Telecom sites run their equipment on 48 V DC, with a standby battery on the same supply. They need a DC rectifier power shelf: a rack unit that takes one mains feed, holds plug-in rectifier modules and shares out their current. It hangs from the front rails of a 19-inch rack in a dry room, with other units directly above and below. Cables are tied to the rack. Technicians change modules, and restore small loads, from the front. A monitor reports bus voltage, battery temperature and failures through alarm contacts.

The modules are bought: 30 A, 100 to 240 V, 101.6 × 40.6 × 256.5 mm plus an 8 mm handle, 1.5 kg, 125 W lost, air blown front to rear. Each has a floating rear plug, and a sprung hook and a toe under its nose. It may be pushed home with 100 N.

Mains arrives at the rear in three-quarter-inch conduit with 16 mm² cores. Heavy DC cables, one negative and five returns, end in angled two-hole M5 lugs, 15.9 mm between holes, tightened to 4 N·m.

Our works cuts, folds, welds and machines metal, and assembles electronics. Suppliers cast, extrude, forge, mould, stamp, paint, plate, and make circuit boards and cable sets.

| Target | Value |
|---|---|
| Volume | 2,000 a year |
| Rack face (EIA-310, 1U) | 482.6 mm wide, hole columns 465.1 mm apart, at most 43.65 mm high |
| Width behind the rails | at most 450 mm |
| Depth, handles included | at most 380 mm |
| Mass, all modules fitted | at most 10 kg |
| Output at 48 V | at least 80 A |
| Small protected loads | at least 8, of 4 A each |
| Module change | live, without tools |
| Exhaust air | at most 25 °C above the room |
| Mains safety | a 12 mm test finger reaches nothing live, with any bay empty |
| Works cost without modules | at most €280, tooling spread over two years |

**Design reasoning**

**Three millimetres for a floor**

80 A needs three 30 A modules. Side by side they take 305 mm of the 450 mm width, so small-load protection and control can share the front with them.

Height is harder. A module is 40.6 mm high and the face 43.65 mm, which leaves 3.05 mm for everything above and below. The floor must carry three modules, 4.5 kg, between walls hung only from the front rails. Its front edge can't be turned up, because the modules enter there.

| Choice | Taken | Weighed against it |
|---|---|---|
| Body | tray, open above the modules | a 1.21 mm lid leaves 1.84 mm for floor and play |
| Floor | steel | aluminium of the same thickness sags three times as far |
| Small loads | fuses at the front, beside the modules | behind the modules, nobody reaches them from the front |
| Bay wiring | one backplane | a harness has 33 ends at the bays alone to fit by hand |
| 90 A bus | copper bars | a 0.14 mm board plane at 5 A/mm² must be 129 mm wide; the compartment is 68.5 mm deep |

The tray is 1.21 mm steel. A 1.52 mm sill, 50 mm deep, is welded across its front edge. Together they are 2.73 mm thick and (2.73/1.21)³ = 11 times as stiff as the floor alone. Pressed runners further back reach the same height. The module tops lie at 43.33 mm, under the body's 43.4 mm.

About 0.25 m² of sheet goes into the body. In 2 mm sheet it would gain some 1.6 kg and use up the mass limit.

**Hanging from the rails**

With three modules the estimate is 8.3 kg, or 81 N, acting about 130 mm behind the rails. That is 10.5 N·m, or 166 N at each outer rack screw. With 12 mm of lever, half an ear's height sees 166 × 12 / (21.7 × 2.66²/6) = 78 MPa. In 1.21 mm sheet it would be about 375 MPa, beyond this steel's yield. So the ears are separate 2.66 mm pieces, each with six countersunk M3 screws. They are symmetric, and one piece serves both sides.

**Guiding a module home**

Bays are 104.4 mm apart with 1.9 mm guides between them. That leaves 102.5 mm for a 101.6 mm module, or 0.45 mm of play each side. The module's plug floats 1 mm each way, so its connector can centre it. The connector's posts do this 10.9 mm before home, and the earth pin reaches its funnel at 8.5 mm. Earth makes first and the enable pin last.

The toe slides under the sill with 0.2 mm of play and holds the nose down. The hook drops 2.2 mm into a slot through sill and floor. The deck over the rear compartment has a 5 mm lip that stops the module. A push of 100 N may bear only on the 17 mm of lip beside the module's plug window. It then bends the lip with about 100 × 5 / (17 × 1.21²/6) = 121 MPa, below the 140 MPa at which this steel may begin to yield.

**Mains, air and fingers in one compartment**

Everything behind the modules shares 68.5 mm of depth. The backplane hangs under the deck, clear of the air below. A bulkhead under the connectors has eight windows per bay, 9 × 16 mm: air passes, a 12 mm finger doesn't. Beside the connectors it rises 3 mm further and leaves 8.3 mm open under the backplane. A level edge would leave 11.3 mm. Of the 0.7 mm then in hand, the sag of the floor's rear edge may take about 0.35 mm, and folding tolerances the rest. With the controller out, a gap 10.5 mm wide is open beside its socket.

The modules lose 375 W. A 25 °C rise needs 375/(1.2 × 1005 × 25) = 12.4 l/s. The windows total 3,456 mm² and the 5 mm square rear vents over 3,900 mm², so this flow passes at about 3.6 m/s at most.

The conduit enters in line with a push-in block, so the stiff 16 mm² cores run in almost straight. Solder tails end 2.0 mm under the earthed deck, and a 0.5 mm film insulates them.

**Ninety amps to the lugs**

Each bar is 2.66 mm copper, screwed to bushes soldered in the backplane and bent down into a stud plate. The tightest section is the negative plate beside a stud: (12 − 5) × 2.66 = 18.6 mm², or 4.8 A/mm² at 90 A. The plates are screwed to a moulded housing on the chassis, so spanner and cable forces go mainly into the chassis and not the solder. The pressed studs' grip in the copper at 4 N·m is to be tested. A clear guard covers the studs from behind.

The return wires enter beside the housing, through an opening 15.6 mm high. A finger could get round the housing there to the bare negative bar, so a wall of the housing runs forward to the bulkhead between the two.

**Fuses and monitor**

Standard ten-way fuse holders exist, so there are ten 5 A ways behind a hinged door. The partition beside them also guides the first module. The controller slides into the 19 mm left at the other wall and is held by a quarter-turn latch. Its board is still bare: the circuit for bus voltage, battery temperature and failures, and the alarm socket, have yet to be designed.

**Pieces at 2,000 a year**

| Piece | Material | Process and what it asks |
|---|---|---|
| Tray, sill, deck, covers, carrier | steel DC01, 1.21 mm (sill 1.52) | turret punch, brake, nickel; one bend radius, reliefs |
| Bay guides | steel, 1.9 mm | blanking die, as 6,000 are needed; flat |
| Ears | steel, 2.66 mm | laser, brake, countersink, nickel |
| Bars | copper, 2.66 mm | laser, brake, drill after bending, tin |
| Door | PC-ABS V0 | moulded; 2 mm walls, draft |
| Terminal housing | PBT-GF30 V0 | moulded, cross holes drilled |
| Terminal guard | clear PC V0, 1.5 mm | laser, hot bend |
| Liners | PC V0 film, 0.5 mm | steel-rule die |
| Backplane | FR4, four layers of 4 oz | etched, drilled, soldered |
| Fuse and controller boards | FR4 | etched, drilled, soldered |

Nickel keeps the joints conductive for earthing, which paint would not. For the cost aim, only the door and the housing get moulds.

Bought parts are the modules, connectors, terminal blocks, fuses and holder, latch, clinched standoffs and studs, solder-in bushes, door pins, earth wire and lug, screws, nuts and washers.

**Building it from below**

1. Weld sill, guides and deck to the tray, and plate them together. Press in standoffs and earth stud, and line the deck.
2. Solder the backplane, fit bars and terminal housing, and screw it up under the deck. Connect the earth wire.
3. Close the compartment with the bottom cover.
4. Build door and fuse board into the fuse cover, slide it onto its connector and screw it down.
5. Fit ears, stud nuts, guard and mains cover.
6. Slide in controller and modules.

**Check against the brief**

| Target | Verdict |
|---|---|
| Rack face | widths met: 482.6 and 465.1 between columns; height 43.4 unloaded, but likely missed with three modules: about 44.2 over the sagging sill |
| Width behind the rails | met: 443.3 mm over the ears |
| Depth | met: 335.4 mm, module handle to rear screw heads |
| Mass | to be tested: estimate 8.3 kg |
| Output | to be tested: 90 A from three modules; the heating of the mains planes decides |
| Small loads | number met: ten ways with 5 A fuses; the fuse board's heating at 4 A each is to be tested |
| Module change | to be tested: hook and slide need no tool; forces unmeasured |
| Exhaust air | to be tested: about 17 l/s expected, or 18 °C |
| Mains safety | not met yet: behind the bays the windows are 9 mm wide and the gaps beside the connectors 8.3 mm high, and the terminal housing's wall parts the return wires' opening from the bars; but with a neighbouring unit out, a finger reaches the 48 V studs from above or below |
| Volume | not shown: the processes suit 2,000 a year, but the hours per shelf must be set against our works' capacity |
| Cost | not costed; served by two moulds, one ear for both sides and a backplane instead of a harness; parts, work and tooling over 4,000 shelves must be priced before release |

Weak spots, all still open:

- The sill should sag about 0.8 mm with three modules. A full-height unit below is only 0.9 mm away. The guides between the bays must become high ribs that tie the sill to the deck, and the two bulkhead screws behind them must move out of their way. The sag left, the deck's included, has to be worked out, with 43.65 − 43.4 = 0.25 mm allowed.
- At 100 V the feed carries 4,900/100 = 49 A. The mains planes narrow to about 29 × 0.14 mm, so they run at 12 A/mm². I estimate about 20 °C of rise, to be measured at 49 A before release.
- The stud area is open above and below, where only the neighbouring units cover it. With one of them out, a dropped tool could short the battery and a finger can touch the studs, so the guard must cover these sides too; the room around the lugs has to be checked.
- The guard's last break-out tab is only 7.5 mm wide, so its cable needs the next tab out too. The slots between the tabs must move to midway between the studs.
- If one module fails, 60 A remains, less than the 80 A asked. The buyer has to say whether the battery may supply the rest until the module is changed.

To the buyer: the model that follows doesn't have three of these changes yet, the high ribs between the bays, the guard's cover above and below the studs, and its moved slots. All hold up its release: the cover and the slots keep fingers and tools off live parts, and the stiffer sill is to keep the shelf within its rack height.

design.py (build123d, millimetres) builds the pieces and their assembly, and ends with product, the parts list, where each made piece names the folder of its shop programs. Its other words: bodies: what moves as one, the first standing still; joins: how the copies of a body hold; joints: a tree, each at 0 in the pose drawn; after: joints that move first; holds_by: the pair that keeps a setting, or hand, or load; stops: copies that meet at the end of a range; cables: drawn only; order: each copy with the way it comes from, and how far; show: about six seconds of the product at work; stands: false if it is held, hung or bolted down; mounted: what a wall, door or bench holds; comes_out: pulls right out; limbs: a latch, tab or flap that bends as part of its piece; yearly: how many are made in a year; spec: the ratings, loads, sizes and flows of such a product; turn: leaves its place by turning; tools: tool points with their payload. Part 1 of 2:

FILE: design.py
"""1U rack DC power shelf: three rectifier bays, a fuse section and a controller slot.

The datum is the middle of the rear edge of the underside. The front faces -x; the fuse section lies at -y.
"""
from math import asin, atan2, degrees, hypot, radians, tan

from build123d import *


# Chassis
T, R = 1.21, 0.8  # 18 gauge sheet, inside bend radius
B = T + R  # from a bend's outer corner to the flat
H, HALF = 43.4, 219
UNDER, INNER = H - T, HALF - T
FRONT, SEAM = -305, -68.5  # front edge of the floor and of the deck
RELIEF = 1.5
WALL_NOSE, TONGUE, TONGUE_Y = -316.5, -329, -199
CAP = (-107, 197)  # flange that holds the controller down
NOTCH_X, NOTCH_Y = -16, (-144, -44)
LIP, LIP_Y = 5, (-111.5, 195)
SILL_T, SILL_END, PLUG_WELD = 1.52, -255, (-291, 18.5)  # the sill doubles the floor's front edge
FLOOR = T + SILL_T  # the modules ride on the sill and on runners of its height
RIB, BULKHEAD = 6, 25.5  # the floor's rear edge is turned up and screwed to the bottom cover's bulkhead
BULKHEAD_RISE = 3  # beside the bay connectors, against fingers
WINDOW, WINDOW_PITCH, WINDOWS = (9, 16), 12, 8  # in the bulkhead: they pass the air, but no finger
DECK_SEAT = SEAM + 4  # from here the deck lies on the walls
REAR_FLANGES, REAR_FLANGE_Z, REAR_TAB_Z, TAB_W = [(-23, 81), (168, 178)], 37, 30.5, 10
REAR_JOINT = 100  # between the rear wall and the mains cover
VENT, VENT_PITCH, VENT_Z, VENT_ROWS = 5, 6.25, 7.6, 5
KNOCKOUT, KNOCKOUT_H, KNOCKOUT_AT = 28.2, 0.5, (190, 20)  # three-quarter-inch conduit, in line with the mains block
LOCKNUT_ROOM = 37  # the mains cover's tabs are cut back for the conduit's locknut
EARTH_AT, EARTH_PAD = (-11, 19), (-46, 210, 3.4)  # the earth wire's stud, and its hole in the backplane
LUG_T, LUG_D, LUG_REACH = 1.7, 5.5, 18.2  # ring terminal for 6 mm2

# Screws
CLEAR, SINK, SINK_HOLE = 3.8, 5.4, 3.6
COLLAR_H = 1.2  # with the sheet, the height of an M3 nut
STANDOFF_L, CARD_STANDOFF_L, STANDOFF_D, STANDOFF_HEX = 5, 3, 4.2, 4.8
PRESS = 0.08  # grip on the latch's knurl and on the fuses
SCREW_Z = (H / 2 - 10, H / 2 + 10)
EAR_X, EAR_SPARE_X, EARTH_X = (-282, -189, -174), (-288, -205.5, -180), -82
SIDE_SCREWS = [(-130.5, 13.5), (-130.5, 34)]
CORNER_SCREW = (-6.3, 6.5)
WALL_SCREW, MAINS_SCREWS = (72, 35.5), [(173, 35.5), (107, 8), (208, 7)]
FEET, FOOT_Y = [(-285, FLOOR), (-105, T)], -123  # x of each screw, and the level that its foot stands on

# Ears: EIA-310 rack face, 482.6 wide, columns 465.1 apart, outer holes 31.75 apart
PANEL, COLUMNS = 482.6, 465.1
EAR_T, EAR_R, EAR_FRONT, EAR_END, EAR_LEG = 2.66, 1.6, -307.5, -168.5, 40.4
EAR_SLOT, EAR_SLOT_Z = (9.5, 6.6), (-15.875, -6.35, 6.35, 15.875)

# Bays and rectifiers
PITCH, UNIT_W, UNIT_H, GUIDE_T = 104.4, 101.6, 40.6, 1.9
BAYS = [-63.5 + k * PITCH for k in range(3)]
GUIDES = [y + PITCH / 2 for y in BAYS]
TENONS, TENON = (-285, -185, -85), 10
RUNNER_L, RUNNER_W = 66, 3
RUNNERS = [(-113, y) for y in [bay + s * 45 for bay in BAYS for s in (-1, 1)] + [208]]
RIB_SCREWS = [(-207, 11), (GUIDES[0], 16), (GUIDES[1], 16), (207, 11)]  # a driver reaches the middle two over the guides
UNIT_FRONT, UNIT_TOP, BEZEL = -322, FLOOR + UNIT_H, 3
UNIT_SCREWS = [(-287, 43.5), (-287, -43.5), (-167.5, 32), (-99.5, 32), (-110, -19), (-170, -35)]
FAN_Y, HATCH = 12, (30.5, 43)
HANDLE_Y, HANDLE_PIVOT, HANDLE_SWING, HOOK_X, HOOK_TIP = -30, (-319.5, FLOOR + 3), 6, -292, 0.5
TOE_L, TOE_W, TOE_PLAY = 5, 24, 0.2  # it slides under the sill and holds the nose down
PLUG_HALF, PLUG_Z, FLOAT = 40, (24, 40), 1  # a rectifier's plug floats in its case, so far each way

# Boards hang under the deck and the fuse cover
PCB, FILM = 1.6, 0.5
BOARD_TOP = H - STANDOFF_L
BOARD = BOARD_TOP - PCB
TAIL_TOP = BOARD + 3.4
PLUG_Y = -1.5  # from the middle of a bay to the middle of its connector
MOUNT_HOLES, MOUNT_T = [(-62.3, s * 42) for s in (-1, 1)], 3  # a bay connector's mounting flanges
BAY_POSTS = [(x, bay + PLUG_Y + y) for bay in BAYS for x, y in MOUNT_HOLES]
REAR_POSTS = [(-10, y) for y in (-24, 47, 81, 191)] + [(-22.5, -99.5), (-28, -148.5), (-28, -210)]
DECK_POSTS = BAY_POSTS + REAR_POSTS
FUSE_POSTS = [(-276.5, -140.5), (-225.5, -140.5), (-189, -181), (-233, -208), (-178.5, -208), (-75, -208), (-75, -124)]
BOARD_NOTCH = (-12.5, -139.5, -47.5)

# Fuse section
PARTITION, COVER_FRONT, COVER_FLANGE, FOOT_L, FOOT_W = -114.8, -318, -233, 34, 13
CUT_X, CUT_R, CUT_CORNER = -282, 36, 7
HINGE, KNUCKLE, PIN_D, PIN_L, LOWER_PIN_L = (-323, -214), 3.8, 3, 16, 10
DOOR_TOP, DOOR_WALL, DRAFT = UNDER - 0.5, 2, 0.6
DOOR_FRONT = HINGE[0] - KNUCKLE
SLOT_X, SLOT_Y, SLOT_PITCH, SLOT_W, SLOT_WEB, LONG, SHORT = -319.7, -191, 4.7, 2.3, 2, 12.5, 4
SLOT_ROWS = [(LONG, LONG, SHORT), (SHORT, LONG, LONG)] * 5 + [(LONG, LONG), (SHORT, LONG, SHORT), (LONG, SHORT), (SHORT,)]
DETENT_X, FINGER_Y, FINGER_TOP, DETENT_SWING, BORE_WAIST = -313.8, PARTITION - 2.3, 26, 4.3, 20
WAY, WAYS = 5, 10
POLES = [-198.2 + k * WAY for k in range(WAYS + 2)]  # ten loads, then alarm and return
FUSE_AT = (-290, BOARD - 10)

# DC terminals: M5 studs for two-hole lugs, 15.9 between holes
BAR_T, BAR_R, BAR_W, BAR_HOLE, BUSH_H = 2.66, 2.2, 14, 4.8, 1
BAR_TOP, PLATE_X, PLATE_FOOT, COLUMN = BOARD - BUSH_H, -12, 3.5, 12
STUD_Z, WASHER_T = (10.7, 10.7 + 15.9), 1.2
NEGATIVE_STUDS, RETURN_STUDS = [-119], [-103 + k * COLUMN for k in range(5)]
NEGATIVE_X, RETURN_X, BAR_END, NECK_Y = -43, -26, 7, -71
NEGATIVE_BUSHES = [(NEGATIVE_X, y) for y in (-118, -98, 12, 92)]  # staggered, so that the mains planes pass between them
RETURN_BUSHES = [(RETURN_X, y) for y in (-62, -14, 124)]
ANCHOR_Z, NEGATIVE_ANCHORS, RETURN_ANCHORS = sum(STUD_Z) / 2, NEGATIVE_STUDS, RETURN_STUDS[1::3]  # screws through the housing into the plates
HOUSING_Y, HOUSING_TOP, HOUSING_WALL, PARTING, FIN_Y = (-139, -46.5), BOARD - 0.8, 2.4, 10, -111
HOUSING_SCREWS, BARB_X = [(-22.5, -131), (-22.5, -82)], -10
GUARD_T, GUARD_X, GUARD_Z = 1.5, 0.3, (0.8, 29, 40)
GUARD_BREAKS, GUARD_SLOT = (-135.5, -117.5, -102, -89, -76, -63, -50), 2.2

# Contacts as (x, y, diameter) of their solder tails
CONTACT_Z, SOCKET_X, PIN_TIP = 31.5, -75.5, -70.5
BAY_CONTACTS = {  # x of the tail, y, height over the guide posts, pin, how much later it makes
    "PE": (-60, -26, 0, 2.4, 0), "L": (-60, -17, 0, 2.4, 1), "N": (-60, -8, 0, 2.4, 1), "NEG": (-60, 5, 0, 3.6, 1), "RTN": (-60, 15, 0, 3.6, 1),
    "SDA": (-57, 21.5, -1.5, 0.8, 1.5), "SCL": (-55.5, 24.5, -1.5, 0.8, 1.5), "SHARE": (-54, 27.5, -1.5, 0.8, 1.5),
    "A0": (-60, 21.5, 1.5, 0.8, 1.5), "A1": (-60, 24.5, 1.5, 0.8, 1.5), "ENABLE": (-60, 27.5, 1.5, 0.8, 2.5)}
LOAD_TAILS = [(x, y, 1.1) for x in (-9, -14) for y in POLES[:WAYS]]
RETURN_TAILS = [(-46, y - WAY / 2, 1.1) for y in POLES[:WAYS]]
SOCKET_TAILS = [(x, y, 1.1) for x in (-58, -63) for y in POLES]
LINK_TAILS = [(x, y, 1.1) for x in (-80, -75) for y in POLES]
HOLDER_TAILS = [(x, y, 1.1) for x in (-271, -277) for y in POLES[:WAYS]] + [(-271, POLES[WAYS], 1.1)]
MAINS_FACE, MAINS_Z, MAINS_POLES = -21, 21, [KNOCKOUT_AT[0] + k * 10 for k in (-1, 0, 1)]  # line, neutral, earth
MAINS_TAILS = [(x, y, 2.4) for x in (-37, -31) for y in MAINS_POLES]
EDGE_TAILS = [(x, y, 0.7) for y in (201.3, 204.3) for x in (-60.5, -58, -55.5)] + [(x, 202.8, 1.2) for x in (-63.5, -52.5)]  # and two board locks
BUSH_D, BUSH_PILOT = 8, 5.6

CARRIER_Y, CARRIER_END, CARRIER_TOP, LEDGE_Y = 199, -72, UNDER - 0.6, 210
CARD_Y, CARD_Z, CARD_TONGUE = CARRIER_Y + CARD_STANDOFF_L, (5, 38), (-58, 17, 35)
CARD_POSTS = [(-280, 33), (-280, 10), (-180, H / 2), (-82, 33), (-82, 10)]
LATCH, LAMPS, ALARM_Z = (212.3, 12), [(204.8, 8), (204.8, 14)], 27.3
LATCH_TABS = [(4.5, LATCH[1] - 2.5), (LATCH[1] + 2.5, 17.2)]  # stops: the pawl turns behind one, the other keeps its shaft down
ALARM_X = FRONT + 8.5
ALARM_PEGS = [(ALARM_X - 4.32, ALARM_Z + s * 3.85, 2.8) for s in (-1, 1)]  # Micro-Fit 3.0 socket, 10 ways

X, Y, Z = Vector(1, 0, 0), Vector(0, 1, 0), Vector(0, 0, 1)
CUT = Mode.SUBTRACT
BASE, TIP = (Align.CENTER, Align.CENTER, Align.MIN), (Align.CENTER, Align.CENTER, Align.MAX)
COPPER_SIDE = Plane((0, 0, PCB), x_dir=X, z_dir=-Z)  # boards are drawn in the shelf's directions, parts side up


def rect(u0, u1, v0, v1, mode=Mode.ADD):
    with Locations(((u0 + u1) / 2, (v0 + v1) / 2)):
        Rectangle(abs(u1 - u0), abs(v1 - v0), mode=mode)


def block(x0, x1, y0, y1, z0, z1, mode=Mode.ADD):
    with Locations(((x0 + x1) / 2, (y0 + y1) / 2, (z0 + z1) / 2)):
        Box(abs(x1 - x0), abs(y1 - y0), abs(z1 - z0), mode=mode)


def facing(point, way):
    return Plane(point, z_dir=way).location


def rods(points, way, d, length, mode=Mode.ADD):
    with Locations(*[facing(p, way) for p in points]):
        Cylinder(d / 2, length, align=BASE, mode=mode)


def holes(points, way, d, depth=T):
    rods(points, way, d, depth, CUT)


def collars(points, way, d=3):
    """Tapped collars, drawn from the sheet's outer face at the points."""
    rods(points, way, d + T, T + COLLAR_H)
    holes(points, way, d, T + COLLAR_H)


def sinks(points, way, depth=T):
    holes(points, way, SINK_HOLE, depth)
    with Locations(*[facing(p, way) for p in points]):
        Cone(SINK / 2, SINK_HOLE / 2, (SINK - SINK_HOLE) / 2, align=BASE, mode=CUT)


def hexagon(flats, height):
    with BuildPart() as prism:
        with BuildSketch():
            RegularPolygon(flats / 2, 6, major_radius=False)
        extrude(amount=height)
    return prism.part


def bend(start, end, a, b, t=T, r=R):
    """The round between two sheet faces that leave the outer corner start-end in the directions a and b."""
    with BuildPart() as corner:
        with BuildSketch(Plane(Vector(start) + (a + b) * (r + t), x_dir=-a, z_dir=a.cross(b))):
            Circle(r + t)
            Circle(r, mode=CUT)
            Rectangle(r + t, r + t, align=Align.MIN, mode=Mode.INTERSECT)
        run = Vector(end) - Vector(start)
        extrude(amount=run.length, dir=run.normalized())
    return corner.part


def corners(sketch, *points):
    return [sketch.vertices().sort_by_distance((*p, 0))[0] for p in points]


def vents(first, columns, screws):
    field = [(first + i * VENT_PITCH, VENT_Z + j * VENT_PITCH) for i in range(columns) for j in range(VENT_ROWS)]
    with Locations(*[(y, z) for y, z in field if all(max(abs(y - a), abs(z - b)) > 7 for a, b in screws)]):
        Rectangle(VENT, VENT, mode=CUT)


def floor_slots(tenons):
    """Latch seats, and slots for the guides' tenons"""
    for y in BAYS:
        rect(HOOK_X - 0.6, HOOK_X + 5.4, y + HANDLE_Y - 6, y + HANDLE_Y + 6, CUT)
    with Locations(*[(x, y) for x in tenons for y in GUIDES]):
        Rectangle(TENON + 0.6, GUIDE_T + 0.3, mode=CUT)


def runner(z):
    with BuildPart() as rib:
        with BuildSketch(Plane.XY.offset(z)):
            SlotOverall(RUNNER_L + 2 * SILL_T, RUNNER_W + 2 * SILL_T)
        extrude(amount=SILL_T, taper=45)
    return rib.part


def make_tray():
    with BuildPart() as tray:
        with BuildSketch() as floor:
            rect(FRONT, SEAM, B - HALF, HALF - B)
            rect(TONGUE, FRONT, B - HALF, TONGUE_Y)  # carries the door
            rect(TONGUE, FRONT - RELIEF, B - HALF - 1, TONGUE_Y)
            fillet(corners(floor, (TONGUE, B - HALF - 1), (TONGUE, TONGUE_Y)), 1.5)
            floor_slots(TENONS)
            for y in BAYS:  # room for the toes
                rect(FRONT, FRONT + TOE_L + 1, y - TOE_W / 2 - 2, y + TOE_W / 2 + 2, CUT)
        extrude(amount=T)
        with Locations(*RUNNERS):
            add(runner(T))
            add(runner(0), mode=CUT)
        sinks([(x, FOOT_Y) for x, z in FEET], Z)
        collars([HINGE], Z)
        reach = RIB_SCREWS[-1][0] + TAB_W / 2
        add(bend((SEAM + B, -reach, 0), (SEAM + B, reach, 0), -X, Z))
        with BuildSketch(Plane.YZ.offset(SEAM + R)):
            rect(-reach, reach, B, RIB)
            for y, z in RIB_SCREWS:
                rect(y - TAB_W / 2, y + TAB_W / 2, B, z + TAB_W / 2)
        extrude(amount=T)
        sinks([(SEAM + R, *p) for p in RIB_SCREWS], X)
        for side, front in ((-1, FRONT), (1, FRONT + B)):
            y, inward = side * HALF, -side * Y
            add(bend((front, y, 0), (SEAM, y, 0), inward, Z))
            with BuildSketch(Plane.XZ.offset(-y)):
                rect(front, SEAM, B, H)
                rect(SEAM, 0, T, H)
                rect(DECK_SEAT, 0, UNDER, H, CUT)
                rect(SEAM, SEAM + 5.5, 0, 2.7, CUT)
                rect(-51.5, -47.5, 0, 2.7, CUT)
                if side < 0:
                    rect(WALL_NOSE, front, 3.5, H)
                else:
                    rect(CAP[0] - 3, SEAM, H - B, H, CUT)
                    rect(CAP[0] - 3, CAP[0], H - B - T, H, CUT)
                    rect(SEAM - RELIEF, SEAM, H - B - T, H, CUT)
            extrude(amount=T, dir=inward)
            sinks([(CORNER_SCREW[0], y, CORNER_SCREW[1])], inward)
            collars([(EAR_X[0], y, z) for z in SCREW_Z], inward)
        # the near wall's other screws pass into the fuse cover's flange
        holes([(x, -HALF, z) for x in EAR_X[1:] for z in SCREW_Z], Y, CLEAR)
        holes([(EARTH_X, -HALF, z) for z in SCREW_Z], Y, 4.5)
        sinks([(x, -HALF, z) for x, z in SIDE_SCREWS], Y)
        collars([(x, HALF, z) for x in EAR_X[1:] for z in SCREW_Z], -Y)
        collars([(EARTH_X, HALF, z) for z in SCREW_Z], -Y, 4)
        holes([(EARTH_AT[0], HALF, EARTH_AT[1])], -Y, 5)
        add(bend((CAP[0], HALF, H), (SEAM - RELIEF, HALF, H), -Z, -Y))
        block(CAP[0], SEAM - RELIEF, CAP[1], HALF - B, UNDER, H)
        for low, high in LATCH_TABS:
            add(bend((FRONT, HALF, low), (FRONT, HALF, high), X, -Y))
            block(FRONT, FRONT + T, LATCH[0] - 2.5, HALF - B, low, high)
    return tray.part


def make_sill():  # spot welded in two rows, 32 apart, and plug welded in each bay
    with BuildPart() as sill:
        with BuildSketch(Plane.XY.offset(T)):
            rect(FRONT, SILL_END, B + 0.6 - HALF, HALF - B - 0.6)
            floor_slots(TENONS[:1])
            with Locations(*[(PLUG_WELD[0], y + PLUG_WELD[1]) for y in BAYS]):
                Rectangle(2.5, 16, mode=CUT)
            with Locations((FEET[0][0], FOOT_Y)):
                Circle(CLEAR / 2, mode=CUT)
        extrude(amount=SILL_T)
    return sill.part


def make_bay_guide():
    front, heel, step, end = FRONT + 1, SILL_END + 0.5, -146, SEAM - 2
    with BuildPart() as guide:
        with BuildSketch(Plane.XZ):
            Polygon((front, FLOOR), (heel, FLOOR), (heel, T), (end, T), (end, FLOOR + 5.5), (step, FLOOR + 3.8), (step, FLOOR + 2.5),
                    (front + 3, FLOOR + 2.5), (front, FLOOR + 1.5), align=None)
            for x in TENONS:
                rect(x - TENON / 2, x + TENON / 2, 0.2, FLOOR)
        extrude(amount=GUIDE_T / 2, both=True)
    return guide.part


def make_deck():  # welded on the walls, as the brake can't close a box
    with BuildPart() as deck:
        with BuildSketch(Plane.XY.offset(UNDER)) as top:
            rect(SEAM, 0, -HALF, NOTCH_Y[0])
            rect(SEAM, NOTCH_X, *NOTCH_Y)
            rect(SEAM, -T, NOTCH_Y[1], HALF)
            fillet(corners(top, (0, NOTCH_Y[0]), (-T, NOTCH_Y[1])), 1.5)
            rect(SEAM, DECK_SEAT, -HALF, RELIEF - INNER, CUT)
            rect(SEAM, DECK_SEAT, INNER, HALF, CUT)
            for edge, inward, (y0, y1) in [(SEAM, 1, LIP_Y)] + [(-T, -1, span) for span in REAR_FLANGES]:
                rect(edge, edge + inward * B, y0, y1, CUT)
                rect(edge, edge + inward * (B + T), y0 - RELIEF, y0, CUT)
                rect(edge, edge + inward * (B + T), y1, y1 + RELIEF, CUT)
        extrude(amount=T)
        add(bend((SEAM, LIP_Y[0], H), (SEAM, LIP_Y[1], H), X, -Z))  # the lip stops the rectifiers
        block(SEAM, SEAM + T, *LIP_Y, H - LIP, H - B)
        for y0, y1 in REAR_FLANGES:
            add(bend((-T, y0, H), (-T, y1, H), -X, -Z))
            block(-2 * T, -T, y0, y1, REAR_FLANGE_Z, H - B)
        for y, z in (WALL_SCREW, MAINS_SCREWS[0]):
            block(-2 * T, -T, y - TAB_W / 2, y + TAB_W / 2, REAR_TAB_Z, REAR_FLANGE_Z)
            collars([(-T, y, z)], -X)
        holes([(-T, *KNOCKOUT_AT)], -X, LOCKNUT_ROOM)
        holes([(*p, H) for p in DECK_POSTS], -Z, STANDOFF_D)
    return deck.part


def make_bottom_cover():
    front, wall_y = SEAM + 2 * B, (NOTCH_Y[1] + 1, REAR_JOINT - 0.3)
    with BuildPart() as cover:
        with BuildSketch():
            rect(front, 0, B - INNER, NOTCH_Y[0] + 1)
            rect(front, NOTCH_X - 1, NOTCH_Y[0] + 1, wall_y[0])
            rect(front, -B, *wall_y)
            rect(front, -T - B, wall_y[1], INNER - B)
        extrude(amount=T)
        for side in (-1, 1):
            y, inward, end = side * INNER, -side * Y, 0 if side < 0 else -T - B
            add(bend((front, y, 0), (end, y, 0), inward, Z))
            with BuildSketch(Plane.XZ.offset(-y)):
                rect(front, end, B, 6)
                rect(-14, min(end + B, 0) if side < 0 else end, B, 12)
                if side > 0:
                    rect(end, -T - 0.3, B + RELIEF, 12)
            extrude(amount=T, dir=inward)
            holes([(CORNER_SCREW[0], y, CORNER_SCREW[1])], inward, 4.2)
        add(bend((front - B, B - INNER, 0), (front - B, INNER - B, 0), X, Z))
        with BuildSketch(Plane.YZ.offset(front - B)):  # bulkhead
            rect(B - INNER, GUIDES[-1], B, BULKHEAD)
            for y in [BAYS[0] - PITCH / 2] + GUIDES:
                rect(y + PLUG_Y - 13, min(y + PLUG_Y + 13, GUIDES[-1]), BULKHEAD - 1, BULKHEAD + BULKHEAD_RISE)
            rect(GUIDES[-1], INNER - B, B, CARD_TONGUE[1] - 1)
            with Locations(*[(y, RIB + WINDOW[1] / 2) for y in BAYS]), GridLocations(WINDOW_PITCH, 0, WINDOWS, 1):
                Rectangle(*WINDOW, mode=CUT)
        extrude(amount=T)
        collars([(front - B, *p) for p in RIB_SCREWS], X)
        add(bend((0, wall_y[0], 0), (0, wall_y[1], 0), -X, Z))
        with BuildSketch(Plane.YZ):
            rect(*wall_y, B, H)
            vents(wall_y[0] + 5.7, 22, [WALL_SCREW])
        extrude(amount=-T)
        holes([(0, *WALL_SCREW)], -X, CLEAR)
        for y, z in MAINS_SCREWS[1:]:  # tabs for the mains cover
            add(bend((-T, y - TAB_W / 2, 0), (-T, y + TAB_W / 2, 0), -X, Z))
            block(-2 * T, -T, y - TAB_W / 2, y + TAB_W / 2, B, z + TAB_W / 2)
            collars([(-T, y, z)], -X)
        holes([(-T, *KNOCKOUT_AT)], -X, LOCKNUT_ROOM)
        sinks(HOUSING_SCREWS, Z)
    return cover.part

def make_mains_cover():
    with BuildPart() as cover:
        with BuildSketch(Plane.YZ):
            rect(REAR_JOINT, INNER - 0.3, 0, H)
            vents(REAR_JOINT + 4.5, 11, MAINS_SCREWS)  # they end short of the mains block
        extrude(amount=-T)
        rods([(-T, *KNOCKOUT_AT)], -X, KNOCKOUT, KNOCKOUT_H)
        holes([(0, *KNOCKOUT_AT)], -X, KNOCKOUT, KNOCKOUT_H)
        holes([(0, *p) for p in MAINS_SCREWS], -X, CLEAR)
    return cover.part

def make_fuse_cover():
    rear, near, far = SEAM - 0.7, B - INNER, PARTITION - B
    with BuildPart() as cover:
        with BuildSketch(Plane.XY.offset(UNDER)) as top:
            rect(COVER_FRONT, rear, near, far)
            rect(TONGUE, COVER_FLANGE - RELIEF, near - 1, TONGUE_Y)
            rect(COVER_FLANGE - RELIEF, COVER_FLANGE, near, near + RELIEF, CUT)
            rect(TONGUE, CUT_X, TONGUE_Y, far - 2.2, CUT)
            fillet(corners(top, (CUT_X, TONGUE_Y)), CUT_CORNER)
            fillet(corners(top, (CUT_X, far - 2.2)), CUT_R - 0.5)
            fillet(corners(top, (TONGUE, near - 1), (TONGUE, TONGUE_Y)), 1.5)
        extrude(amount=T)
        holes([(*p, H) for p in FUSE_POSTS], -Z, STANDOFF_D)
        add(bend((COVER_FLANGE, -INNER, H), (rear, -INNER, H), Y, -Z))
        block(COVER_FLANGE, rear, -INNER, T - INNER, 4, H - B)
        collars([(x, -INNER, z) for x, z in SIDE_SCREWS + [(x, z) for x in EAR_X[1:] for z in SCREW_Z]], Y)
        collars([(EARTH_X, -INNER, z) for z in SCREW_Z], Y, 4)
        add(bend((COVER_FRONT, PARTITION, H), (rear, PARTITION, H), -Y, -Z))
        with BuildSketch(Plane.XZ.offset(-PARTITION)):  # the partition guides the first rectifier
            rect(COVER_FRONT, rear, FLOOR + B, H - B)
            rect(COVER_FRONT, FRONT - 2, T + B, H - B)
            rect(DETENT_X - 1.5, DETENT_X + 1.5, 0, 10, CUT)
            for x, z in FEET:
                rect(x - FOOT_L / 2, x + FOOT_L / 2, z + B, H - B)
        extrude(amount=T)
        for x, z in FEET:
            add(bend((x - FOOT_L / 2, PARTITION, z), (x + FOOT_L / 2, PARTITION, z), Z, -Y))
            block(x - FOOT_L / 2, x + FOOT_L / 2, PARTITION - FOOT_W, far, z, z + T)
            collars([(x, FOOT_Y, z)], Z)
    return cover.part


def make_ear():
    """Symmetric about half its height, so that one piece serves both sides."""
    outer = EAR_R + EAR_T
    with BuildPart() as ear:
        with BuildSketch(Plane.XZ.offset(HALF)) as leg:
            rect(EAR_FRONT + outer, EAR_END, -EAR_LEG / 2, EAR_LEG / 2)
            fillet(leg.vertices().group_by(Axis.X)[-1], 3)
            rect(EAR_FRONT + outer, EAR_FRONT + outer + 2, -H / 2, H / 2)
            with Locations(*[(x, z - H / 2) for x in EAR_SPARE_X for z in SCREW_Z]):
                Circle(1.4, mode=CUT)
        extrude(amount=EAR_T)
        add(bend((EAR_FRONT, -HALF, -H / 2), (EAR_FRONT, -HALF, H / 2), X, -Y, EAR_T, EAR_R))
        with BuildSketch(Plane.YZ.offset(EAR_FRONT)) as flange:
            rect(-PANEL / 2, -HALF - outer, -H / 2, H / 2)
            fillet(flange.vertices().group_by(Axis.X)[0], 3)
            with Locations(*[(-COLUMNS / 2, z) for z in EAR_SLOT_Z]):
                SlotOverall(*EAR_SLOT, mode=CUT)
        extrude(amount=EAR_T)
        sinks([(x, -HALF - EAR_T, z - H / 2) for x in EAR_X for z in SCREW_Z], Y, EAR_T)
    return ear.part


def door_room():
    """The hollow under the door's top, and the slit that frees its detent finger."""
    inside, end = DOOR_FRONT + DOOR_WALL, FINGER_Y - DOOR_WALL
    with BuildPart() as room:
        with BuildSketch(Plane.XY.offset(T)) as plan:
            rect(inside, CUT_X + 10, HINGE[1] + KNUCKLE + 0.2, end)
            fillet(plan.vertices(), 1)
        extrude(amount=DOOR_TOP - DOOR_WALL - T, taper=DRAFT)
        fillet(room.edges().group_by(Axis.Z)[-1], 0.5)
        with BuildSketch(Plane.XY.offset(T)):
            rect(COVER_FRONT - 2, COVER_FRONT + 0.6, end - 2, PARTITION + 3)
        extrude(amount=FINGER_TOP - T, taper=DRAFT)
    return room.part


def knuckle_relief():
    """The knuckle passes over the lower pin's collar"""
    with BuildPart() as relief:
        block(DOOR_FRONT - 1, HINGE[0] + KNUCKLE + 1, HINGE[1] - KNUCKLE - 1, HINGE[1] + KNUCKLE - 1, T, T + COLLAR_H + 0.1)
    return relief.part


def make_door():
    edge = PARTITION - 0.2
    with BuildPart() as door:
        with BuildSketch(Plane.XY.offset(T)) as plan:
            rect(DOOR_FRONT, CUT_X, TONGUE_Y - 2, PARTITION - B - 2.2)
            fillet(corners(plan, (CUT_X, PARTITION - B - 2.2)), CUT_R - 0.5)
            Polygon((DOOR_FRONT, HINGE[1]), (HINGE[0] + 2, HINGE[1]), (HINGE[0] + 2, HINGE[1] + KNUCKLE + 1), (CUT_X, TONGUE_Y - 2), (DOOR_FRONT, TONGUE_Y), align=None)
            with Locations(HINGE):
                Circle(KNUCKLE)
            rect(DOOR_FRONT, COVER_FRONT + 0.25, edge - 6, edge)  # bears on the partition's edge when shut
            rect(COVER_FRONT, DETENT_X + 3.4, edge - 6, FINGER_Y)
        extrude(amount=DOOR_TOP - T, taper=DRAFT)
        with BuildSketch(Plane.XY.offset(T)):  # detent
            Polygon((DETENT_X - 2.9, FINGER_Y - 0.5), (DETENT_X + 2.9, FINGER_Y - 0.5), (DETENT_X + 0.3, edge), (DETENT_X - 0.3, edge), align=None)
        extrude(amount=5, taper=DRAFT)
        with BuildSketch(Plane.XY.offset(T)):  # grip
            rect(DOOR_FRONT - 6, DOOR_FRONT + 1, PARTITION - 13, PARTITION - 11)
        extrude(amount=26, taper=DRAFT)
        add([door_room(), knuckle_relief()], mode=CUT)
        with BuildSketch(Plane.XY.offset(DOOR_TOP)):
            for row, lengths in enumerate(SLOT_ROWS):
                x, y = SLOT_X, SLOT_Y + row * SLOT_PITCH
                for length in lengths:
                    rect(x, x + length, y - SLOT_W / 2, y + SLOT_W / 2)
                    x += length + SLOT_WEB
        extrude(amount=-DOOR_WALL, mode=CUT)
        with Locations((*HINGE, BORE_WAIST)):
            Cone(PIN_D / 2 + 0.1, PIN_D / 2 + 0.3, DOOR_TOP - BORE_WAIST, align=BASE, mode=CUT)
            Cone(PIN_D / 2 + 0.2, PIN_D / 2, BORE_WAIST - T, align=TIP, mode=CUT)
        holes([(*HINGE, DOOR_TOP)], -Z, PIN_D + 1.9, 0.8)
    return door.part


def bar_bend(y0, y1):
    return bend((PLATE_X, y0, BAR_TOP), (PLATE_X, y1, BAR_TOP), -X, -Z, BAR_T, BAR_R)


def make_negative_bar():
    y0, y1, outer = NEGATIVE_STUDS[0] - COLUMN / 2, NEGATIVE_STUDS[0] + COLUMN / 2, BAR_R + BAR_T
    with BuildPart() as bar:
        with BuildSketch(Plane.XY.offset(BAR_TOP)) as run:
            rect(NEGATIVE_X - BAR_W / 2, NEGATIVE_X + BAR_W / 2, y0, NEGATIVE_BUSHES[-1][1] + BAR_END)
            rect(NEGATIVE_X, PLATE_X - outer, y0, y1)
            fillet(corners(run, (NEGATIVE_X + BAR_W / 2, y1)), 3)
            with Locations(*NEGATIVE_BUSHES):
                Circle(BAR_HOLE / 2, mode=CUT)
        extrude(amount=-BAR_T)
        add(bar_bend(y0, y1))
        block(PLATE_X - BAR_T, PLATE_X, y0, y1, PLATE_FOOT, BAR_TOP - outer)
        holes([(PLATE_X, y, z) for y in NEGATIVE_STUDS for z in STUD_Z], -X, 5, BAR_T)
        holes([(PLATE_X, y, ANCHOR_Z) for y in NEGATIVE_ANCHORS], -X, 3, BAR_T)
    return bar.part


def make_return_bar():
    y0, y1, outer = RETURN_STUDS[0] - COLUMN / 2, RETURN_STUDS[-1] + COLUMN / 2, BAR_R + BAR_T
    with BuildPart() as bar:
        with BuildSketch(Plane.XY.offset(BAR_TOP)):
            rect(RETURN_X - BAR_W / 2, RETURN_X + BAR_W / 2, NECK_Y, RETURN_BUSHES[-1][1] + BAR_END)
            rect(RETURN_X, PLATE_X - outer, NECK_Y, y1)
            with Locations(*RETURN_BUSHES):
                Circle(BAR_HOLE / 2, mode=CUT)
        extrude(amount=-BAR_T)
        add(bar_bend(NECK_Y, y1))
        with BuildSketch(Plane.YZ.offset(PLATE_X)):
            rect(y0, y1, PLATE_FOOT, BAR_TOP - outer)
            rect(y0, NECK_Y - 3, PLATE_FOOT, BAR_TOP - 1.8)
        extrude(amount=-BAR_T)
        holes([(PLATE_X, y, z) for y in RETURN_STUDS for z in STUD_Z], -X, 5, BAR_T)
        holes([(PLATE_X, y, ANCHOR_Z) for y in RETURN_ANCHORS], -X, 3, BAR_T)
    return bar.part


def housing_moulding():
    (y0, y1), back, parting = HOUSING_Y, PLATE_X - BAR_T, Plane.XY.offset(PARTING)
    with BuildPart() as housing:
        with BuildSketch(parting, mode=Mode.PRIVATE) as walls:
            rect(back - HOUSING_WALL, back, y0, y1)
            rect(back, GUARD_X - GUARD_T - 0.2, y0, y0 + 2)
            rect(back, GUARD_X - GUARD_T - 0.2, y1 - 2, y1)
            rect(SEAM + 2 * B + 0.3, back, y0, y0 + 2)  # keeps a finger in the return wires' opening off the bars
            rect(back, GUARD_X, FIN_Y - 1, FIN_Y + 1)
            for y in (NEGATIVE_STUDS[0] - COLUMN / 2 - 2, FIN_Y):  # ribs beside the plates take the spanner's torque
                rect(back, PLATE_X, y - 1.5, y + 1.5)
        with BuildSketch(parting, mode=Mode.PRIVATE) as bosses:
            for x, y in HOUSING_SCREWS:
                rect(x, back - 1, y - 1, y + 1)
            with Locations(*HOUSING_SCREWS):
                Circle(3)
        with BuildSketch(parting, mode=Mode.PRIVATE) as barbs:
            for y, out in ((y0, -1), (y1, 1)):  # sloped both ways: the guard comes off with a firm pull
                Polygon(*[(BARB_X - 0.9, y - out * 0.5), (BARB_X + 5, y - out * 0.5), (BARB_X + 0.6, y + out * 0.8), (BARB_X, y + out * 0.8)][::out], align=None)
        for plan, low, high in ((walls, T, HOUSING_TOP), (bosses, T, PARTING + 2), (barbs, PARTING - 3, PARTING + 3)):
            extrude(plan.sketch, amount=high - PARTING, taper=DRAFT)
            add(extrude(plan.sketch, amount=PARTING - low, taper=DRAFT, mode=Mode.PRIVATE).mirror(parting))
        for a, b in ((NEGATIVE_STUDS[0] - 6.5, NEGATIVE_STUDS[0] + 6.5), (NECK_Y - 0.5, y1)):  # the bars pass over the wall
            with BuildSketch(Plane.YZ.offset(back + 0.1)):
                Polygon((a, BAR_TOP - 5.3), (b, BAR_TOP - 5.3), (b + 0.2, HOUSING_TOP), (a - 0.2, HOUSING_TOP), align=None)
            extrude(amount=-3, mode=CUT)
        with Locations(*[(*p, T) for p in HOUSING_SCREWS]):
            Cone(1.35, 1.25, 8.5, align=BASE, mode=CUT)
    return housing.part


def make_terminal_housing():
    with BuildPart() as housing:
        add(housing_moulding())
        holes([(PLATE_X - BAR_T, y, ANCHOR_Z) for y in NEGATIVE_ANCHORS + RETURN_ANCHORS], -X, CLEAR, HOUSING_WALL)
    return housing.part


def make_terminal_guard():
    (low, shoulder, top), outer, face = GUARD_Z, 2 * GUARD_T, GUARD_X + GUARD_T
    y0, y1 = HOUSING_Y[0] - 0.1 - GUARD_T, HOUSING_Y[1] + 0.1 + GUARD_T
    with BuildPart() as guard:
        with BuildSketch(Plane.YZ.offset(GUARD_X)) as pane:
            rect(y0 + outer, y1 - outer, low, top)
            fillet(pane.vertices().group_by(Axis.Y)[-1], 3)
            for a, b in zip(GUARD_BREAKS, GUARD_BREAKS[1:]):  # tabs that break out for the cables
                with Locations(((a + b) / 2, shoulder + 2)):
                    SlotOverall(b - a - GUARD_T, GUARD_SLOT, mode=CUT)
                with Locations(((a + b) / 2, shoulder + 5)):
                    SlotOverall(7, GUARD_SLOT, rotation=90, mode=CUT)
        extrude(amount=GUARD_T)
        for y, inward in ((y0, Y), (y1, -Y)):
            add(bend((face, y, low), (face, y, shoulder), inward, -X, GUARD_T, GUARD_T))
            with BuildSketch(Plane.XZ.offset(-y)):
                rect(BARB_X - 4, face - outer, low, shoulder)
                rect(BARB_X - 0.6, BARB_X + 4, PARTING - 3.5, PARTING + 3.5, CUT)  # snap window
            extrude(amount=GUARD_T, dir=inward)
    return guard.part


def make_deck_liner():
    x, y0, y1 = BOARD_NOTCH
    with BuildPart() as liner:
        with BuildSketch(Plane.XY.offset(UNDER)):
            rect(SEAM + B + 0.2, -4.4, 1.5 - INNER, INNER - 9.5)
            rect(x, -1.5, 1.5 - INNER, y0)
            rect(x, 0, y0, y1, CUT)
            with Locations(*DECK_POSTS):
                Circle(2.5, mode=CUT)
            for post_x, y in BAY_POSTS:
                rect(SEAM, post_x, y - 2.5, y + 2.5, CUT)
        extrude(amount=-FILM)
    return liner.part


def make_fuse_liner():
    with BuildPart() as liner:
        with BuildSketch(Plane.XY.offset(UNDER)):
            rect(CUT_X, SEAM - 0.8, 3 - INNER, PARTITION - 3)
            with Locations(*FUSE_POSTS):
                Circle(2.5, mode=CUT)
        extrude(amount=-FILM)
    return liner.part


def make_floor_liner():
    with BuildPart() as liner:
        block(SEAM + 5, -0.5, 4 - INNER, NOTCH_Y[0], T, T + FILM)
    return liner.part


def drill(posts, tails):
    with Locations(*posts):
        Circle(3.2 / 2, mode=CUT)
    for x, y, d in tails:
        with Locations((x, y)):
            Circle(d / 2 + 0.1, mode=CUT)


def bay_tails(bay):
    return [(x, y + bay + PLUG_Y, d) for x, y, z, d, late in BAY_CONTACTS.values()]


def make_backplane():
    x, y0, y1 = BOARD_NOTCH
    front, rear = SEAM + B + 0.2, -6
    with BuildPart() as board:
        with BuildSketch(COPPER_SIDE) as outline:
            Polygon((front, -214), (-2, -214), (-2, y0), (x, y0), (x, y1), (rear, y1), (rear, 208), (-38, 208), (-38, 214), (front, 214), align=None)
            fillet(outline.vertices(), 1)
            bushes = [(*p, BUSH_PILOT) for p in NEGATIVE_BUSHES + RETURN_BUSHES]
            drill(DECK_POSTS, [t for bay in BAYS for t in bay_tails(bay)] + LOAD_TAILS + RETURN_TAILS + SOCKET_TAILS + MAINS_TAILS + EDGE_TAILS + bushes + [EARTH_PAD])
        extrude(amount=PCB)
    return board.part


def make_fuse_board():
    with BuildPart() as board:
        with BuildSketch(COPPER_SIDE) as outline:
            rect(CUT_X + 1, SEAM - 1.5, -212.5, -128)
            rect(-86, SEAM - 1.5, -128, -119.5)
            fillet(outline.vertices(), 1)
            drill(FUSE_POSTS, LINK_TAILS + HOLDER_TAILS)
        extrude(amount=PCB)
    return board.part


def make_controller_board():
    with BuildPart() as board:
        with BuildSketch(COPPER_SIDE) as outline:
            rect(FRONT + 1.5, CARRIER_END, *CARD_Z)
            rect(CARRIER_END, *CARD_TONGUE)
            fillet(outline.vertices(), 1)
            drill(CARD_POSTS, ALARM_PEGS)
        extrude(amount=PCB)
    return board.part


def make_controller_carrier():
    front, far = FRONT - T, INNER - 0.4
    with BuildPart() as carrier:
        block(front + B, CARRIER_END, CARRIER_Y, CARRIER_Y + T, FLOOR + B, CARRIER_TOP - B)
        holes([(x, CARRIER_Y, z) for x, z in CARD_POSTS], Y, STANDOFF_D)
        block(ALARM_X - 2, ALARM_X + 5, CARRIER_Y, CARRIER_Y + T, ALARM_Z - 8, ALARM_Z + 8, CUT)  # clears the alarm socket's pins
        for z, inward, edge in ((FLOOR, 1, far), (CARRIER_TOP, -1, LEDGE_Y)):
            add(bend((front + B, CARRIER_Y, z), (CARRIER_END, CARRIER_Y, z), inward * Z, Y))
            block(front + B, CARRIER_END, CARRIER_Y + B, edge, z, z + inward * T)
        add(bend((front, CARRIER_Y, FLOOR + B), (front, CARRIER_Y, CARRIER_TOP - B), X, Y))
        with BuildSketch(Plane.YZ.offset(front)):
            rect(CARRIER_Y + B, far, FLOOR + B, CARRIER_TOP - B)
            rect(CARD_Y + 1.1, CARD_Y + 13, ALARM_Z - 10, ALARM_Z + 10, CUT)
            with Locations(*LAMPS):
                Circle(3.4 / 2, mode=CUT)
            with Locations(LATCH):
                Circle((5.6 - PRESS) / 2, mode=CUT)
        extrude(amount=T)
    return carrier.part


# Bought parts


def make_standoff(length):
    with BuildPart() as standoff:
        with Locations((0, 0, -0.1)):
            add(hexagon(STANDOFF_HEX, 0.1))
        Cylinder(STANDOFF_D / 2, length, align=BASE)
        Hole(3 / 2)
    return standoff.part


def cross_recess(size, depth):
    for turn in (0, 90):
        Box(size, size / 4, 2 * depth, rotation=(0, 0, turn), mode=CUT)


def make_flat_screw(length):
    with BuildPart() as screw:
        Cone(SINK_HOLE / 2, SINK / 2, (SINK - SINK_HOLE) / 2, align=TIP)
        Cylinder(3 / 2, length, align=TIP)
        cross_recess(2.8, 0.8)
    return screw.part


def make_pan_screw(d, head, height, length, washer=0, washer_t=0):
    with BuildPart() as screw:
        Cylinder(head / 2, washer_t + height, align=BASE)
        fillet(screw.edges().sort_by(Axis.Z)[-1], height / 2)
        Cylinder(d / 2, length - washer_t, align=TIP)
        if washer:
            Cylinder(washer / 2, washer_t, align=BASE)  # captive spring washer, pressed flat and one with the head
        with Locations((0, 0, washer_t + height)):
            cross_recess(d, height * 0.6)
    return screw.part


def make_clinch_nut():
    with BuildPart() as nut:
        Cylinder(6.3 / 2, 1.5, align=BASE)
        Cylinder(4.2 / 2, 0.9, align=TIP)
        Hole(3 / 2)
    return nut.part


def make_stud(length):
    with BuildPart() as stud:
        Cylinder(5 / 2, length, align=BASE)
        chamfer(stud.edges().sort_by(Axis.Z)[-1], 0.6)
    return stud.part


def make_flange_nut():
    with BuildPart() as nut:
        add(hexagon(8, 5))
        Cone(12.5, 3.8, 5, align=BASE, mode=Mode.INTERSECT)
        Cylinder(11.8 / 2, 1, align=BASE)
        with Locations((0, 0, 1)):
            Cone(11.8 / 2, 4, 0.8, align=BASE)
        Hole(5 / 2)
    return nut.part


def make_stud_washer():
    with BuildPart() as washer:
        Cylinder(11 / 2, WASHER_T, align=BASE)
        Hole(5.3 / 2)
    return washer.part


def make_door_pin():  # welded under the cover's tongue
    with BuildPart() as pin:
        Cylinder(PIN_D / 2, PIN_L, align=TIP)
        Cylinder(PIN_D / 2 + 0.75, 0.8, align=TIP)
    return pin.part


def make_lower_pin():  # a set screw in the floor's tongue: the door turns on it, and a key takes it out from below
    with BuildPart() as pin:
        Cylinder(PIN_D / 2, LOWER_PIN_L, align=BASE)
        chamfer(pin.edges().sort_by(Axis.Z)[-1], 0.4)
        add(hexagon(1.5, 2), mode=CUT)
    return pin.part


def make_bush():  # joins a bar to the backplane
    with BuildPart() as bush:
        Cylinder(BUSH_D / 2, BUSH_H, align=TIP)
        Cylinder(BUSH_PILOT / 2, TAIL_TOP - BOARD, align=BASE)
        Hole(4 / 2)
    return bush.part


def make_earth_lug():
    start = (LUG_REACH - 8, 0, LUG_D / 2)
    with BuildPart() as lug:
        Cylinder(9.5 / 2, LUG_T, align=BASE)
        block(0, start[0] + 1, -2.5, 2.5, 0, LUG_T)
        rods([start], X, LUG_D, 8)
        holes([start], X, 3.8, 8)
        Hole(5.3 / 2)
    return lug.part


def solder_tails(tails, low=BOARD):
    for x, y, d in tails:
        rods([(x, y, low)], Z, d, TAIL_TOP - low)

def make_bay_contacts():
    """Recessed sockets, out of a finger's reach."""
    with BuildPart() as contacts:
        for x, y, z, d, late in BAY_CONTACTS.values():
            rods([(SOCKET_X, y, CONTACT_Z + z)], X, d + 1, x + d - SOCKET_X)
            holes([(SOCKET_X, y, CONTACT_Z + z)], X, d, 9)
            solder_tails([(x, y, d)], CONTACT_Z + z)
    return contacts.part

def make_bay_connector():
    nose, low, boss = -77.5, BULKHEAD + 0.5, 1.5
    with BuildPart() as body:
        block(SEAM + B, -52, -38, 38, low, BOARD)
        block(SEAM + B, -52, -46, 46, BOARD - MOUNT_T, BOARD)
        holes([(*p, BOARD) for p in MOUNT_HOLES], -Z, 3.4, MOUNT_T)
        block(nose, SEAM + B, -38, 38, low, H - LIP - 0.4)
        for side in (-1, 1):
            block(nose, SEAM, side * 30, side * 38, low, 36.5, CUT)
            with Locations(facing((SEAM, side * 34.3, CONTACT_Z), -X)):
                Cylinder(2.2, 12, align=BASE)
                with Locations((0, 0, 12)):
                    Cone(2.2, 0.9, 2, align=BASE)
        add(make_bay_contacts(), mode=CUT)
        for name, (x, y, z, d, late) in BAY_CONTACTS.items():
            mouth = nose - boss * (name in ("PE", "L", "N"))
            if mouth < nose:
                rods([(nose, y, CONTACT_Z)], -X, 6, boss)
            holes([(mouth, y, CONTACT_Z + z)], X, d + 0.6, SOCKET_X - mouth)
            holes([(SOCKET_X, y, CONTACT_Z + z)], X, d, 9)
            with Locations(facing((mouth, y, CONTACT_Z + z), X)):
                Cone(d / 2 + 0.8, d / 2 + 0.3, 0.6, align=BASE, mode=CUT)
    return body.part


def make_load_block():
    face, low = -4, BOARD - 19.5
    with BuildPart() as body:
        block(face - 18.5, face, POLES[0] - WAY, POLES[WAYS - 1] + WAY / 2, low, BOARD)
        for y in POLES[:WAYS]:
            block(face - 9, face, y - 2, y + 2, low + 8.4, low + 15, CUT)
            block(face - 0.3, face, y - WAY / 2 - 0.1, y - WAY / 2 + 0.1, low, BOARD, CUT)
        block(face - 0.3, face, POLES[0] - WAY, POLES[WAYS], low + 3.3, low + 3.5, CUT)
        holes([(face, y, low + 5.8) for y in POLES[:WAYS]], -X, 3.6, 5)
        solder_tails(LOAD_TAILS)
    return body.part


def make_return_block():  # wires and release tool come from the rear, under the load block
    (x, y0, _), low, slant = RETURN_TAILS[0], BOARD - 20, 25
    foot = x + 7 - 11 * tan(radians(slant))
    face = Plane((foot, 0, low), x_dir=Y, z_dir=X.rotate(Axis.Y, slant))
    with BuildPart() as body:
        with BuildSketch(Plane.XZ.offset(WAY - y0)):
            Polygon((x - 7.5, low), (foot, low), (x + 7, low + 11), (x + 7, BOARD), (x - 7.5, BOARD), align=None)
        extrude(amount=-(WAYS + 0.5) * WAY)
        with BuildSketch(face):
            with Locations(*[(y, 0) for _, y, d in RETURN_TAILS]):
                with Locations((0, 3.5)):
                    Circle(2)
                with Locations((0, 7.5)):
                    Rectangle(3, 2)
        extrude(amount=-6, mode=CUT)
        solder_tails(RETURN_TAILS)
    return body.part


def make_mains_terminals():
    z = MAINS_Z
    with BuildPart() as terminals:
        for y in MAINS_POLES:
            block(MAINS_FACE - 26, MAINS_FACE - 7, y - 3.5, y + 3.5, z - 4, z + 4)
            holes([(MAINS_FACE - 7, y, z)], -X, 5.5, 18)
        solder_tails(MAINS_TAILS, z + 4)
    return terminals.part


def make_mains_block():  # the cores go straight in from the conduit, and their insulation ends inside the funnels
    z = MAINS_Z
    with BuildPart() as body:
        block(MAINS_FACE - 29, MAINS_FACE, MAINS_POLES[0] - 6, MAINS_POLES[-1] + 6, BOARD - 25.3, BOARD)
        for y in MAINS_POLES:
            holes([(MAINS_FACE, y, z)], -X, 7.5, 7)
            holes([(MAINS_FACE, y, z)], -X, 5.5, 25)
            block(MAINS_FACE - 8, MAINS_FACE, y - 2, y + 2, z - 8, z - 5.5, CUT)  # release slot
        add(make_mains_terminals(), mode=CUT)
    return body.part


def make_link_socket():
    with BuildPart() as body:
        block(SEAM + 0.5, -54, POLES[0] - 3.6, POLES[-1] + 3.6, BOARD - 10.8, BOARD)
        block(SEAM, -61, POLES[0] - 2.6, POLES[-1] + 2.6, BOARD - 8.9, BOARD - 1.7, CUT)
        solder_tails(SOCKET_TAILS)
    return body.part


def make_link_plug():
    with BuildPart() as body:
        block(-83, SEAM, POLES[0] - 3.6, POLES[-1] + 3.6, BOARD - 10.8, BOARD)
        block(SEAM, -61.5, POLES[0] - 2.5, POLES[-1] + 2.5, BOARD - 8.8, BOARD - 1.8)
        chamfer(body.faces().sort_by(Axis.X)[-1].edges(), 1)
        solder_tails(LINK_TAILS)
    return body.part


def make_card_socket():  # six-way card edge for a 1.6 board
    end, z0, z1 = CARD_TONGUE
    middle = CARD_Y + PCB / 2
    with BuildPart() as body:
        block(-65, -51, middle - 4.5, middle + 4.5, z0 - 2.5, BOARD)
        block(-65, end + 1, CARD_Y - 0.1, CARD_Y + PCB + 0.1, z0 - 0.2, z1 + 0.2, CUT)
        chamfer(body.faces().sort_by(Axis.X)[0].inner_wires()[0].edges(), 1.3)
        solder_tails(EDGE_TAILS)
    return body.part


def make_fuse():  # GMT indicating fuse
    with BuildPart() as fuse:
        block(-10, 0, -2.3, 2.3, -9, 9)
        block(0, 11, -1.8, 1.8, -7.5, 7.5)
        block(-11.5, -10, -1.5, 1.5, 3, 8)
    return fuse.part


def make_fuse_holder():
    x, z = FUSE_AT
    with BuildPart() as body:
        block(x, x + 22, POLES[0] - 3.5, POLES[WAYS] + 2, z - 10, BOARD)
        for y in POLES[:WAYS]:
            block(x, x + 11, y - 1.8, y + 1.8, z - 7.5 + PRESS / 2, z + 7.5 - PRESS / 2, CUT)  # its contacts grip the blades
        solder_tails(HOLDER_TAILS)
    return body.part


def make_latch_body():  # quarter-turn latch of the controller
    with BuildPart() as body:
        Cylinder(3.6, 3, align=BASE)
        Cylinder(5.6 / 2, T, align=TIP)
        Hole(1.55)
    return body.part


def make_latch_knob():
    with BuildPart() as knob:
        with Locations((0, 0, 3)):
            Cylinder(4.3, 5, align=BASE)
            Cylinder(3 / 2, 7.3, align=TIP)
        block(-4.3, 4.3, -0.5, 0.5, 7, 8, CUT)
    return knob.part


def make_latch_pawl():
    with BuildPart() as pawl:
        with BuildSketch(Plane.XY.offset(-4.3)):
            with Locations((1.5, 0)):
                SlotOverall(7, 4)
            Circle(3 / 2, mode=CUT)
        extrude(amount=1.5)
    return pawl.part


# The rectifier is a sealed unit, drawn in a bay whose middle is y = 0


def make_rectifier_case():
    half, top = UNIT_W / 2, UNIT_TOP
    with BuildPart() as case:
        block(UNIT_FRONT, SEAM, -half, half, FLOOR, top)
        fillet(case.edges().filter_by(Axis.X), 1)
        block(UNIT_FRONT, SEAM - 1, 2 - half, half - 2, FLOOR + 1, top - 1, CUT)
        block(UNIT_FRONT, UNIT_FRONT + 29, FAN_Y - 20, FAN_Y + 20, FLOOR + 0.3, top - 0.3, CUT)
        for y in (-28, 28):  # the works inside
            block(UNIT_FRONT + 50, SEAM - 35, y - 14, y + 14, FLOOR + 1, 26)
        with BuildSketch(Plane.XY.offset(FLOOR)):  # the lower rear corners lead in between the guides
            Polygon((SEAM - 8, half), (SEAM, half - 1.6), (SEAM, half), align=None)
            mirror(about=Plane.XZ)
        extrude(amount=7, mode=CUT)
        with BuildSketch(Plane.XZ):  # toe
            tip, back = FRONT + TOE_L, T - TOE_PLAY
            Polygon((FRONT - 4, 0), (tip, 0), (tip, back - 0.6), (tip - 1.5, back), (FRONT - 1, back), (FRONT - 1, FLOOR), (FRONT - 4, FLOOR), align=None)
        extrude(amount=TOE_W / 2, both=True)
        for y in (-half, half):
            with BuildSketch(Plane.XZ.offset(-y)):  # seam of the lid, and two lanced tabs
                rect(UNIT_FRONT + 5, SEAM, 37, 38.6)
                for z in (12, 25):
                    rect(UNIT_FRONT + 4, UNIT_FRONT + 14, z - 2.5, z + 2.5)
                    rect(UNIT_FRONT + 6, UNIT_FRONT + 14, z - 1, z + 1, CUT)
            extrude(amount=1.4, both=True, mode=CUT)
        with BuildSketch(Plane.XY.offset(top)):  # fan hatch and screw heads
            with Locations((UNIT_FRONT, FAN_Y)):
                RectangleRounded(2 * HATCH[0] + 1, HATCH[1] + 1, 1.5)
                RectangleRounded(2 * HATCH[0] - 1, HATCH[1] - 1, 0.5, mode=CUT)
            rect(UNIT_FRONT + HATCH[0] - 1.2, UNIT_FRONT + HATCH[0], FAN_Y - 6, FAN_Y + 6)
            with Locations(*UNIT_SCREWS):
                Circle(3.1)
                Circle(2.6, mode=CUT)
                Rectangle(3, 0.8)
                Rectangle(0.8, 3)
        extrude(amount=-0.6, mode=CUT)
        with BuildSketch(Plane.YZ.offset(SEAM)):  # plug window and exhaust
            rect(PLUG_Y - PLUG_HALF - FLOAT, PLUG_Y + PLUG_HALF + FLOAT, PLUG_Z[0] - FLOAT, PLUG_Z[1] + FLOAT)
            with Locations((0, 13.2)), GridLocations(8, 9.2, 12, 2):
                Rectangle(7, 8.2)
        extrude(amount=-1, mode=CUT)
        block(HOOK_X - 0.5, HOOK_X + 5.5, HANDLE_Y - 5.5, HANDLE_Y + 5.5, FLOOR, FLOOR + 1, CUT)
    return case.part


def make_rectifier_bezel():
    half = UNIT_W / 2
    with BuildPart() as bezel:
        block(UNIT_FRONT - BEZEL, UNIT_FRONT, -half, half, FLOOR, UNIT_TOP)
        fillet(bezel.edges().filter_by(Axis.X), 1)
        with BuildSketch(Plane.YZ.offset(UNIT_FRONT)):  # air inlet
            with Locations((FAN_Y + 3, FLOOR + UNIT_H / 2)), GridLocations(5.5, 18.5, 12, 2):
                Rectangle(4.3, 17)
            rect(HANDLE_Y - 5.3, HANDLE_Y + 5.3, FLOOR, FLOOR + 9)
        extrude(amount=-BEZEL, mode=CUT)
        for y in (-half, half):
            with Locations(Plane.XZ * Pos(UNIT_FRONT - BEZEL / 2, FLOOR + UNIT_H / 2, -y)), GridLocations(0, 4.5, 1, 7):
                Box(BEZEL, 3, 1.2, mode=CUT)
    return bezel.part


def make_rectifier_fan():
    middle = (UNIT_FRONT + 1, FAN_Y, FLOOR + UNIT_H / 2)
    with BuildPart() as fan:
        with BuildSketch(Plane(middle, x_dir=Y, z_dir=X)):
            RectangleRounded(40, 40, 3)
            Circle(19, mode=CUT)
            Circle(9)
            with PolarLocations(14, 4, 45):
                Rectangle(11, 1.5)
        extrude(amount=28)
    return fan.part


def make_rectifier_pins():  # earth makes first and the enable pin last
    with BuildPart() as pins:
        for x, y, z, d, late in BAY_CONTACTS.values():
            rods([(-86, y + PLUG_Y, CONTACT_Z + z)], X, d, PIN_TIP - late + 86)
        chamfer([pin.edges().sort_by(Axis.X)[-1] for pin in pins.solids()], 0.25)
    return pins.part
